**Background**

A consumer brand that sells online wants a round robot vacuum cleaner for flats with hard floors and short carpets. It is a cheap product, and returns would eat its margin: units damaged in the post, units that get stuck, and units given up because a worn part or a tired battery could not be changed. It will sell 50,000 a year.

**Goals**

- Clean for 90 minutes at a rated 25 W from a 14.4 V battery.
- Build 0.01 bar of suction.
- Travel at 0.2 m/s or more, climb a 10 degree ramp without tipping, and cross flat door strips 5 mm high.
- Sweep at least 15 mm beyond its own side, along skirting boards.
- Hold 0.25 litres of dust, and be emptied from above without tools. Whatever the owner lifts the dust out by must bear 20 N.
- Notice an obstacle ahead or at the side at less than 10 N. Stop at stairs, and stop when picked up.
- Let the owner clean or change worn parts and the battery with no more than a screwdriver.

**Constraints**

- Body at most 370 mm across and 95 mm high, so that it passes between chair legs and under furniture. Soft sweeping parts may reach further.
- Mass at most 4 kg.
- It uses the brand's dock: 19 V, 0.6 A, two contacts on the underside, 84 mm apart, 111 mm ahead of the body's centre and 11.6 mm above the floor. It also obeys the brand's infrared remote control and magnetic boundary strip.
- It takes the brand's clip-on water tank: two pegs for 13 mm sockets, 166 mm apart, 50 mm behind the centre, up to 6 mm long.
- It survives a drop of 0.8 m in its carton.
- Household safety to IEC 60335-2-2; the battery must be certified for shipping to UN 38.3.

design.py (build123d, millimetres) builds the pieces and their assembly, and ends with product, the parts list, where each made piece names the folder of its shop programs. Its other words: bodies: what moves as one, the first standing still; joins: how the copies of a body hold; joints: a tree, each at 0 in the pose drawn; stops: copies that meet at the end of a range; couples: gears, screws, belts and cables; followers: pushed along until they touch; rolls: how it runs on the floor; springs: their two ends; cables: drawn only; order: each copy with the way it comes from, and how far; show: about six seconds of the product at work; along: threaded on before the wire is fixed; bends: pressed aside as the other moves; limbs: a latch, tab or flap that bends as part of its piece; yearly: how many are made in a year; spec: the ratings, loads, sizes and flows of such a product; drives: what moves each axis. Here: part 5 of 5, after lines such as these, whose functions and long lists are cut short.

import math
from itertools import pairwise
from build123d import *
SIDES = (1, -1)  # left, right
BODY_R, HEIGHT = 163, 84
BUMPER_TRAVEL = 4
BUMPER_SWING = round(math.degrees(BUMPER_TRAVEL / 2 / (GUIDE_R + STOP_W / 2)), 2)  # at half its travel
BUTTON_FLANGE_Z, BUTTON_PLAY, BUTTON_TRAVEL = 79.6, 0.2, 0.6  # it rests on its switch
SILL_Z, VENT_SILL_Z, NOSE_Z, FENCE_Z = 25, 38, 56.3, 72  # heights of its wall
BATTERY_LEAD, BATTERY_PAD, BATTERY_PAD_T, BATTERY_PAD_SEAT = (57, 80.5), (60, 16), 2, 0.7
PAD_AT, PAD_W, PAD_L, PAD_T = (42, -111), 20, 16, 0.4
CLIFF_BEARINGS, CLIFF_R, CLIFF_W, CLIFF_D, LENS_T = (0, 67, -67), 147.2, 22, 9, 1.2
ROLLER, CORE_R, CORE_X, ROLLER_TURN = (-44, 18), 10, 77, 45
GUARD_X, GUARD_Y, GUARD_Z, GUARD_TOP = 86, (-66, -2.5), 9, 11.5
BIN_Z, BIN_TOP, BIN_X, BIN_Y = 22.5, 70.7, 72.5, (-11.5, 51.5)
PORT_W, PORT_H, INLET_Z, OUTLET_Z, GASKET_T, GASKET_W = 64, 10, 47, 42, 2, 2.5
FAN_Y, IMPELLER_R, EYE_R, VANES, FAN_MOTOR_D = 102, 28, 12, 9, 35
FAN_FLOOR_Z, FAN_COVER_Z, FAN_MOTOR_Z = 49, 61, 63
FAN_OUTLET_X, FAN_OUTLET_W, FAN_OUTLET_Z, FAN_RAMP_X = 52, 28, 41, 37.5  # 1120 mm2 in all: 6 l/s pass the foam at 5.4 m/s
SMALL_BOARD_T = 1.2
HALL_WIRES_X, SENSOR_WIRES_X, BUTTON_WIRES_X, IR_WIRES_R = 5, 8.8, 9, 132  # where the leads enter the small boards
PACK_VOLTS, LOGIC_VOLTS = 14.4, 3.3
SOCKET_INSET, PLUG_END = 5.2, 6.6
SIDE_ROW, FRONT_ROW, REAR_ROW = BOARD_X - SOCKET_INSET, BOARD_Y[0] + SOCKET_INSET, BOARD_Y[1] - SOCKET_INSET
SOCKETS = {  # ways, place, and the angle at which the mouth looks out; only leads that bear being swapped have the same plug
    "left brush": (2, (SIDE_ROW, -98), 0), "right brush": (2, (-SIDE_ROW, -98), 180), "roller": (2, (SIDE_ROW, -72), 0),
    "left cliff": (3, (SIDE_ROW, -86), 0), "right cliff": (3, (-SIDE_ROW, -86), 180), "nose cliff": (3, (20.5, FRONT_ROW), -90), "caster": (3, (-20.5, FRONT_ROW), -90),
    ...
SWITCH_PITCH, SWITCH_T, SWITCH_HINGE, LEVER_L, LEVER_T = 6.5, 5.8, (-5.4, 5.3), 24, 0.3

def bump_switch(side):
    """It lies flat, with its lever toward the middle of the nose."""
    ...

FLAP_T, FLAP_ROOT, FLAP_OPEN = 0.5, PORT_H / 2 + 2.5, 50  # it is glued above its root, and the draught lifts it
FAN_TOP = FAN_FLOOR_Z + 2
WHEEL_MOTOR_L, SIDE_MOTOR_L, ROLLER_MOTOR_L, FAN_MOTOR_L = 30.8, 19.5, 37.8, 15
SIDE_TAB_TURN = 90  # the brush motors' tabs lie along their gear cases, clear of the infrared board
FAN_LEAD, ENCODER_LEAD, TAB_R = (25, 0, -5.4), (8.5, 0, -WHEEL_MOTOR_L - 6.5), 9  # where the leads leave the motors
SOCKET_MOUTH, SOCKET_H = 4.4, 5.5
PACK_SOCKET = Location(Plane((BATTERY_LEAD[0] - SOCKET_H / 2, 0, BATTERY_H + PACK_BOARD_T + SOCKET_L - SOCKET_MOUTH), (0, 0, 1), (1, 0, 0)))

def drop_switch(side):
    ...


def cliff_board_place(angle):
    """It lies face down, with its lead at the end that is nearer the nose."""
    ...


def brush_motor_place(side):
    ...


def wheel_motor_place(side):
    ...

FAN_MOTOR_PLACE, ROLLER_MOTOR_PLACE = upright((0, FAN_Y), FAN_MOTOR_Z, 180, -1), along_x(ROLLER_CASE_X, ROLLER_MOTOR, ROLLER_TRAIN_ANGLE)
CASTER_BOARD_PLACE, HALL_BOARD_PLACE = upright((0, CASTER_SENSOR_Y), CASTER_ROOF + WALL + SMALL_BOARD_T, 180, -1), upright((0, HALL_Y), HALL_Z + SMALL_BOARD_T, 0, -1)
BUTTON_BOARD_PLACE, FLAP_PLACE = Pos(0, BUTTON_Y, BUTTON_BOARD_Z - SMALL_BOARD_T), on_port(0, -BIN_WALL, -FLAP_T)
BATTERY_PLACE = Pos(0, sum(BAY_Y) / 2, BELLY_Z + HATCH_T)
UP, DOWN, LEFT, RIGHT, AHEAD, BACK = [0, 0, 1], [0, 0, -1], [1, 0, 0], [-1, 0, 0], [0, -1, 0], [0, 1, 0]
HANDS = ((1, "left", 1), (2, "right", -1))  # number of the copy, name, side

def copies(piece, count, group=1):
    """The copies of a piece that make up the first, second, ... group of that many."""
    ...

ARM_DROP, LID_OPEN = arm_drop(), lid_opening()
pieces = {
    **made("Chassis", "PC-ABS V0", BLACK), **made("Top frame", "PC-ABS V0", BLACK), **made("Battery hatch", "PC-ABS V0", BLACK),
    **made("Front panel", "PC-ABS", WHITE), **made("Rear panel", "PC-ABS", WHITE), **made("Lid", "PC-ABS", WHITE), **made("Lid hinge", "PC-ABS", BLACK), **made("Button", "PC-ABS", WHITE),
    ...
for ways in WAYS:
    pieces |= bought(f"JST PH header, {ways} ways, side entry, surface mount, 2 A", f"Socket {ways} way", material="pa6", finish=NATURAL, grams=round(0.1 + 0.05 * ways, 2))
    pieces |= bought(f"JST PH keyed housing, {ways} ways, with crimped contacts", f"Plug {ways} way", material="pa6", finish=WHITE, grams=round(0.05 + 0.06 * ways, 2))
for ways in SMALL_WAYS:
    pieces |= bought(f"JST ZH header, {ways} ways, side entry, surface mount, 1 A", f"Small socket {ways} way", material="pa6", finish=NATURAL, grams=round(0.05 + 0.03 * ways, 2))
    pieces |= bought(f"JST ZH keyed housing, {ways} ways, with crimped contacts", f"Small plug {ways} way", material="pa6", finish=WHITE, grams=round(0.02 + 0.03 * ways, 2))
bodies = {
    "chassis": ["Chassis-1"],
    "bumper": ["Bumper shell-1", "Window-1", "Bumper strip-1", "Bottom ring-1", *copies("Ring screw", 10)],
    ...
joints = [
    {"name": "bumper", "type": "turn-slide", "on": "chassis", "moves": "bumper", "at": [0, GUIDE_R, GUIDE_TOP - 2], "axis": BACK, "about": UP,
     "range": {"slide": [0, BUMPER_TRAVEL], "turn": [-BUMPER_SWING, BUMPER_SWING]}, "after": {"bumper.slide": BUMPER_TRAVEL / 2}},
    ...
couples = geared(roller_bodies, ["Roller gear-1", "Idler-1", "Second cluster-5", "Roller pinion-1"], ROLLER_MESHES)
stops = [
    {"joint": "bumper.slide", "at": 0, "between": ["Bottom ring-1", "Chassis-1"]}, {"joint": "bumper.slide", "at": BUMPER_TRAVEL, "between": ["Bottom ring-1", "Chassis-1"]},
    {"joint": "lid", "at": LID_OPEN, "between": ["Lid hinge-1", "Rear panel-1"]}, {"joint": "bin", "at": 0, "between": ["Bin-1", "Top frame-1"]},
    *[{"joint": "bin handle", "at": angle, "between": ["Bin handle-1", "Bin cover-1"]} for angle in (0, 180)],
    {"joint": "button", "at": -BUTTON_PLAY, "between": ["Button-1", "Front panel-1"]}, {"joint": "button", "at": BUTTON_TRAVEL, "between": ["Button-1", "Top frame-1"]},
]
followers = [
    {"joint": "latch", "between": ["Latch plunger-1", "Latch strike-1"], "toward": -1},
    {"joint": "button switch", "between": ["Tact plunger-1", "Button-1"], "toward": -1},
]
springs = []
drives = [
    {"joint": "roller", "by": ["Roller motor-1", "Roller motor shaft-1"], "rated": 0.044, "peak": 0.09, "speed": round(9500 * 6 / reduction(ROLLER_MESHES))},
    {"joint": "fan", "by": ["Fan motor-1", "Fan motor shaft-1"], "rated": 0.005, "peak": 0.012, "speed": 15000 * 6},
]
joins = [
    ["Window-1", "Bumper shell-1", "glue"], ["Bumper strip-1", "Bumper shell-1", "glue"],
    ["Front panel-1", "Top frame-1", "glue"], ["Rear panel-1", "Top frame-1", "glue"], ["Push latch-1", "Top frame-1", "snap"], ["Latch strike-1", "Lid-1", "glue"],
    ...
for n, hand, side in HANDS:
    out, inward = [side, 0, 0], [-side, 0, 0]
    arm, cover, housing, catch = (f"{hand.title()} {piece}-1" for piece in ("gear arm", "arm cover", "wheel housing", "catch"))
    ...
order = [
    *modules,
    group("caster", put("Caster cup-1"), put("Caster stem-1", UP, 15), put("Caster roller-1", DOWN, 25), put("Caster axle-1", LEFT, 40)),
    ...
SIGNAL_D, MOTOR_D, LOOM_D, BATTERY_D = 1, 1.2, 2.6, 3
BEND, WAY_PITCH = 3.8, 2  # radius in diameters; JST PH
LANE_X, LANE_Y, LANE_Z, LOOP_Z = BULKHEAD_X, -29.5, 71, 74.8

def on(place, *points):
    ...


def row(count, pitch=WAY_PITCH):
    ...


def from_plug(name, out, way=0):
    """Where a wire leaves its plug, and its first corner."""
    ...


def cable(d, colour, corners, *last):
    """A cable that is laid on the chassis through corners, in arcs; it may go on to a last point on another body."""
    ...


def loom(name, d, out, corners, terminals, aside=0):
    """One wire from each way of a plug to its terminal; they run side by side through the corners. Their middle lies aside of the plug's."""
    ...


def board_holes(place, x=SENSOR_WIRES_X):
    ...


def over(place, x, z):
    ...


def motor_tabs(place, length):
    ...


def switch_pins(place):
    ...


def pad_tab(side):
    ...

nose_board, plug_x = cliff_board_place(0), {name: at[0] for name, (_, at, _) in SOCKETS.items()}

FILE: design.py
cables = [
    cable(BATTERY_D, "black", [*from_plug("battery", 14), (LANE_X, LANE_Y, LANE_Z), (LANE_X, 104, LANE_Z - 1), (BATTERY_LEAD[0], 104, 68), (*BATTERY_LEAD, 62),
                               *on(BATTERY_PLACE * PACK_SOCKET, (PLUG_END, 0, SOCKET_H / 2))]),
    cable(LOOM_D, "black", [*from_plug("fan", 14), (-LANE_X, LANE_Y, LANE_Z), (-LANE_X, FAN_Y, FAN_MOTOR_Z - FAN_LEAD[2]), *on(FAN_MOTOR_PLACE, FAN_LEAD)]),
    cable(MOTOR_D, "black", [*from_plug("pads", 5.5, -3), (-PAD_AT[0], -121, 26), pad_tab(-1)]),
    cable(MOTOR_D, "red", [*from_plug("pads", 6.5, 3), (plug_x["pads"] + 3, -123.4, 48), (PAD_AT[0], -123.4, 48), (PAD_AT[0], -121, 26), pad_tab(1)]),
    *loom("roller", MOTOR_D, 7, [(78.4, -57, 56), (40.5, -57, 56)], motor_tabs(ROLLER_MOTOR_PLACE, ROLLER_MOTOR_L + 2)),
    *loom("infrared", SIGNAL_D, IR_WIRES_R + FRONT_ROW - PLUG_END, [], [Vector(x, -IR_WIRES_R, NOSE_Z + SMALL_BOARD_T) for x in row(SOCKETS["infrared"][0])]),
    *loom("nose cliff", SIGNAL_D, 6, [(plug_x["nose cliff"], -119.4, 42), over(nose_board, SENSOR_WIRES_X, 39)], board_holes(nose_board)),
    *loom("caster", SIGNAL_D, 6, [(plug_x["caster"], -119.4, 52), (-11.5, -120.5, 43), over(CASTER_BOARD_PLACE, SENSOR_WIRES_X, 43)], board_holes(CASTER_BOARD_PLACE)),
    *loom("hall", SIGNAL_D, 6.4, [(plug_x["hall"], -39.1, 58), over(HALL_BOARD_PLACE, HALL_WIRES_X, 56)], board_holes(HALL_BOARD_PLACE, HALL_WIRES_X)),
    *loom("button", SIGNAL_D, 4.2, [(plug_x["button"], -39.4, LOOP_Z), (plug_x["button"], -50, LOOP_Z), (56, -50, LOOP_Z), (56, -62.5, LOOP_Z), (BUTTON_WIRES_X, -62.5, LOOP_Z), (BUTTON_WIRES_X, -77, 68),
                                    over(BUTTON_BOARD_PLACE, BUTTON_WIRES_X, 68)], board_holes(BUTTON_BOARD_PLACE, BUTTON_WIRES_X)),
]
for n, hand, side in HANDS:
    cliff_board, (plug_end, corner) = cliff_board_place(side * CLIFF_BEARINGS[1]), from_plug(f"{hand} wheel", 10.2, WAY_PITCH)
    drop_wires = -2.5 * WAY_PITCH  # the first two ways of the wheel's plug
    cables += [
        cable(LOOM_D, "black", [plug_end, corner, corner + (side * 10.4, 0, 0)], (f"{hand} arm", *on(wheel_motor_place(side), ENCODER_LEAD), (side, 0, 0))),
        *loom(f"{hand} brush", SIGNAL_D, 9, [(side * 79.4, -98, 57.5)], motor_tabs(brush_motor_place(side) * Rot(0, 0, SIDE_TAB_TURN), SIDE_MOTOR_L)[::side]),
        *loom(f"{hand} bumper", SIGNAL_D, 6, [(plug_x[f"{hand} bumper"], -119.4, SILL_Z + SWITCH_T / 2)], switch_pins(bump_switch(side))[::-side], WAY_PITCH / 2),
        *loom(f"{hand} wheel", SIGNAL_D, 4.2, [(plug_x[f"{hand} wheel"] - drop_wires, -39.4, 58), (side * 60, -33, 48), (side * 84, -17.5, 28.4)], switch_pins(drop_switch(side)), drop_wires),
        *loom(f"{hand} cliff", SIGNAL_D, 27, [(side * 105, -65, 62), over(cliff_board, SENSOR_WIRES_X, 42)], board_holes(cliff_board)),
    ]


def cleaning(seconds):
    return {"left brush": 720 * seconds, "right brush": 720 * seconds, "roller": 1440 * seconds, "fan": 2880 * seconds}


product = {
    "name": "Round robot vacuum cleaner",
    "yearly": 50000,
    "pieces": pieces,
    "bodies": bodies,
    "joins": joins,
    "joints": joints,
    "stops": stops,
    "couples": couples,
    "followers": followers,
    "springs": springs,
    "bends": [[tuft, "Roller guard-1"] for tuft in copies("Tuft", 6)],
    "limbs": [{"name": "flap", "of": "Bin flap-1", "box": [[-PORT_W, -PORT_H, -1], [PORT_W, FLAP_ROOT, 1]], "at": list(*on(FLAP_PLACE, (0, FLAP_ROOT, 0))), "axis": LEFT, "range": [0, FLAP_OPEN]}],
    "drives": drives,
    "cables": cables,
    "rolls": {"along": AHEAD, "wheels": [["left wheel", "Tyre-1"], ["right wheel", "Tyre-2"], ["caster roller", "Caster roller-1"]]},
    "order": order,
    "show": [
        {"move": {"button": BUTTON_TRAVEL}, "seconds": 0.2},
        {"move": {"button": 0, "flap": FLAP_OPEN}, "seconds": 0.2},
        {"move": {"roll": 280, **cleaning(1)}, "seconds": 1, "steady": True},
        {"move": {"roll": 350, "bumper.slide": BUMPER_TRAVEL / 2, "bumper.turn": -BUMPER_SWING, **cleaning(1.25)}, "seconds": 0.25, "steady": True},
        {"move": {"roll": 560, "bumper.slide": 0, "bumper.turn": 0, **cleaning(2)}, "seconds": 0.75, "steady": True},
        {"move": {"roll": 560 + BUMPER_TRAVEL, "bumper.slide": BUMPER_TRAVEL, **cleaning(2.25)}, "seconds": 0.25, "steady": True},
        {"move": {"roll": 440, "bumper.slide": 0, "caster": 180, **cleaning(3.5)}, "seconds": 1.25, "steady": True},
        {"move": {"flap": 0, "lid": LID_OPEN}, "seconds": 0.9},
        {"move": {"bin handle": 90}, "seconds": 0.4},
        {"move": {"bin": HEIGHT - BIN_Z}, "seconds": 0.8},
    ],
    "spec": {
        "size": [2 * BODY_R, None, HEIGHT], "grams": 3500, "volts": PACK_VOLTS, "watts": 25, "run_hours": 1.5,
        "loads": [{"on": "Bin handle-1", "newtons": 20, "way": UP}],
        # from the mouth to each outlet of the fan; the air goes on through open-cell foam to the grids
        "flows": [{"of": "air", "bar": 0.01, "in": [0, ROLLER[0] + 14, GUARD_Z], "out": [side * (FAN_OUTLET_X - 3), FAN_Y + side * FAN_OUTLET_W / 2, FAN_TOP + 2], "open": {"flap": FLAP_OPEN}} for side in SIDES],
    },
}
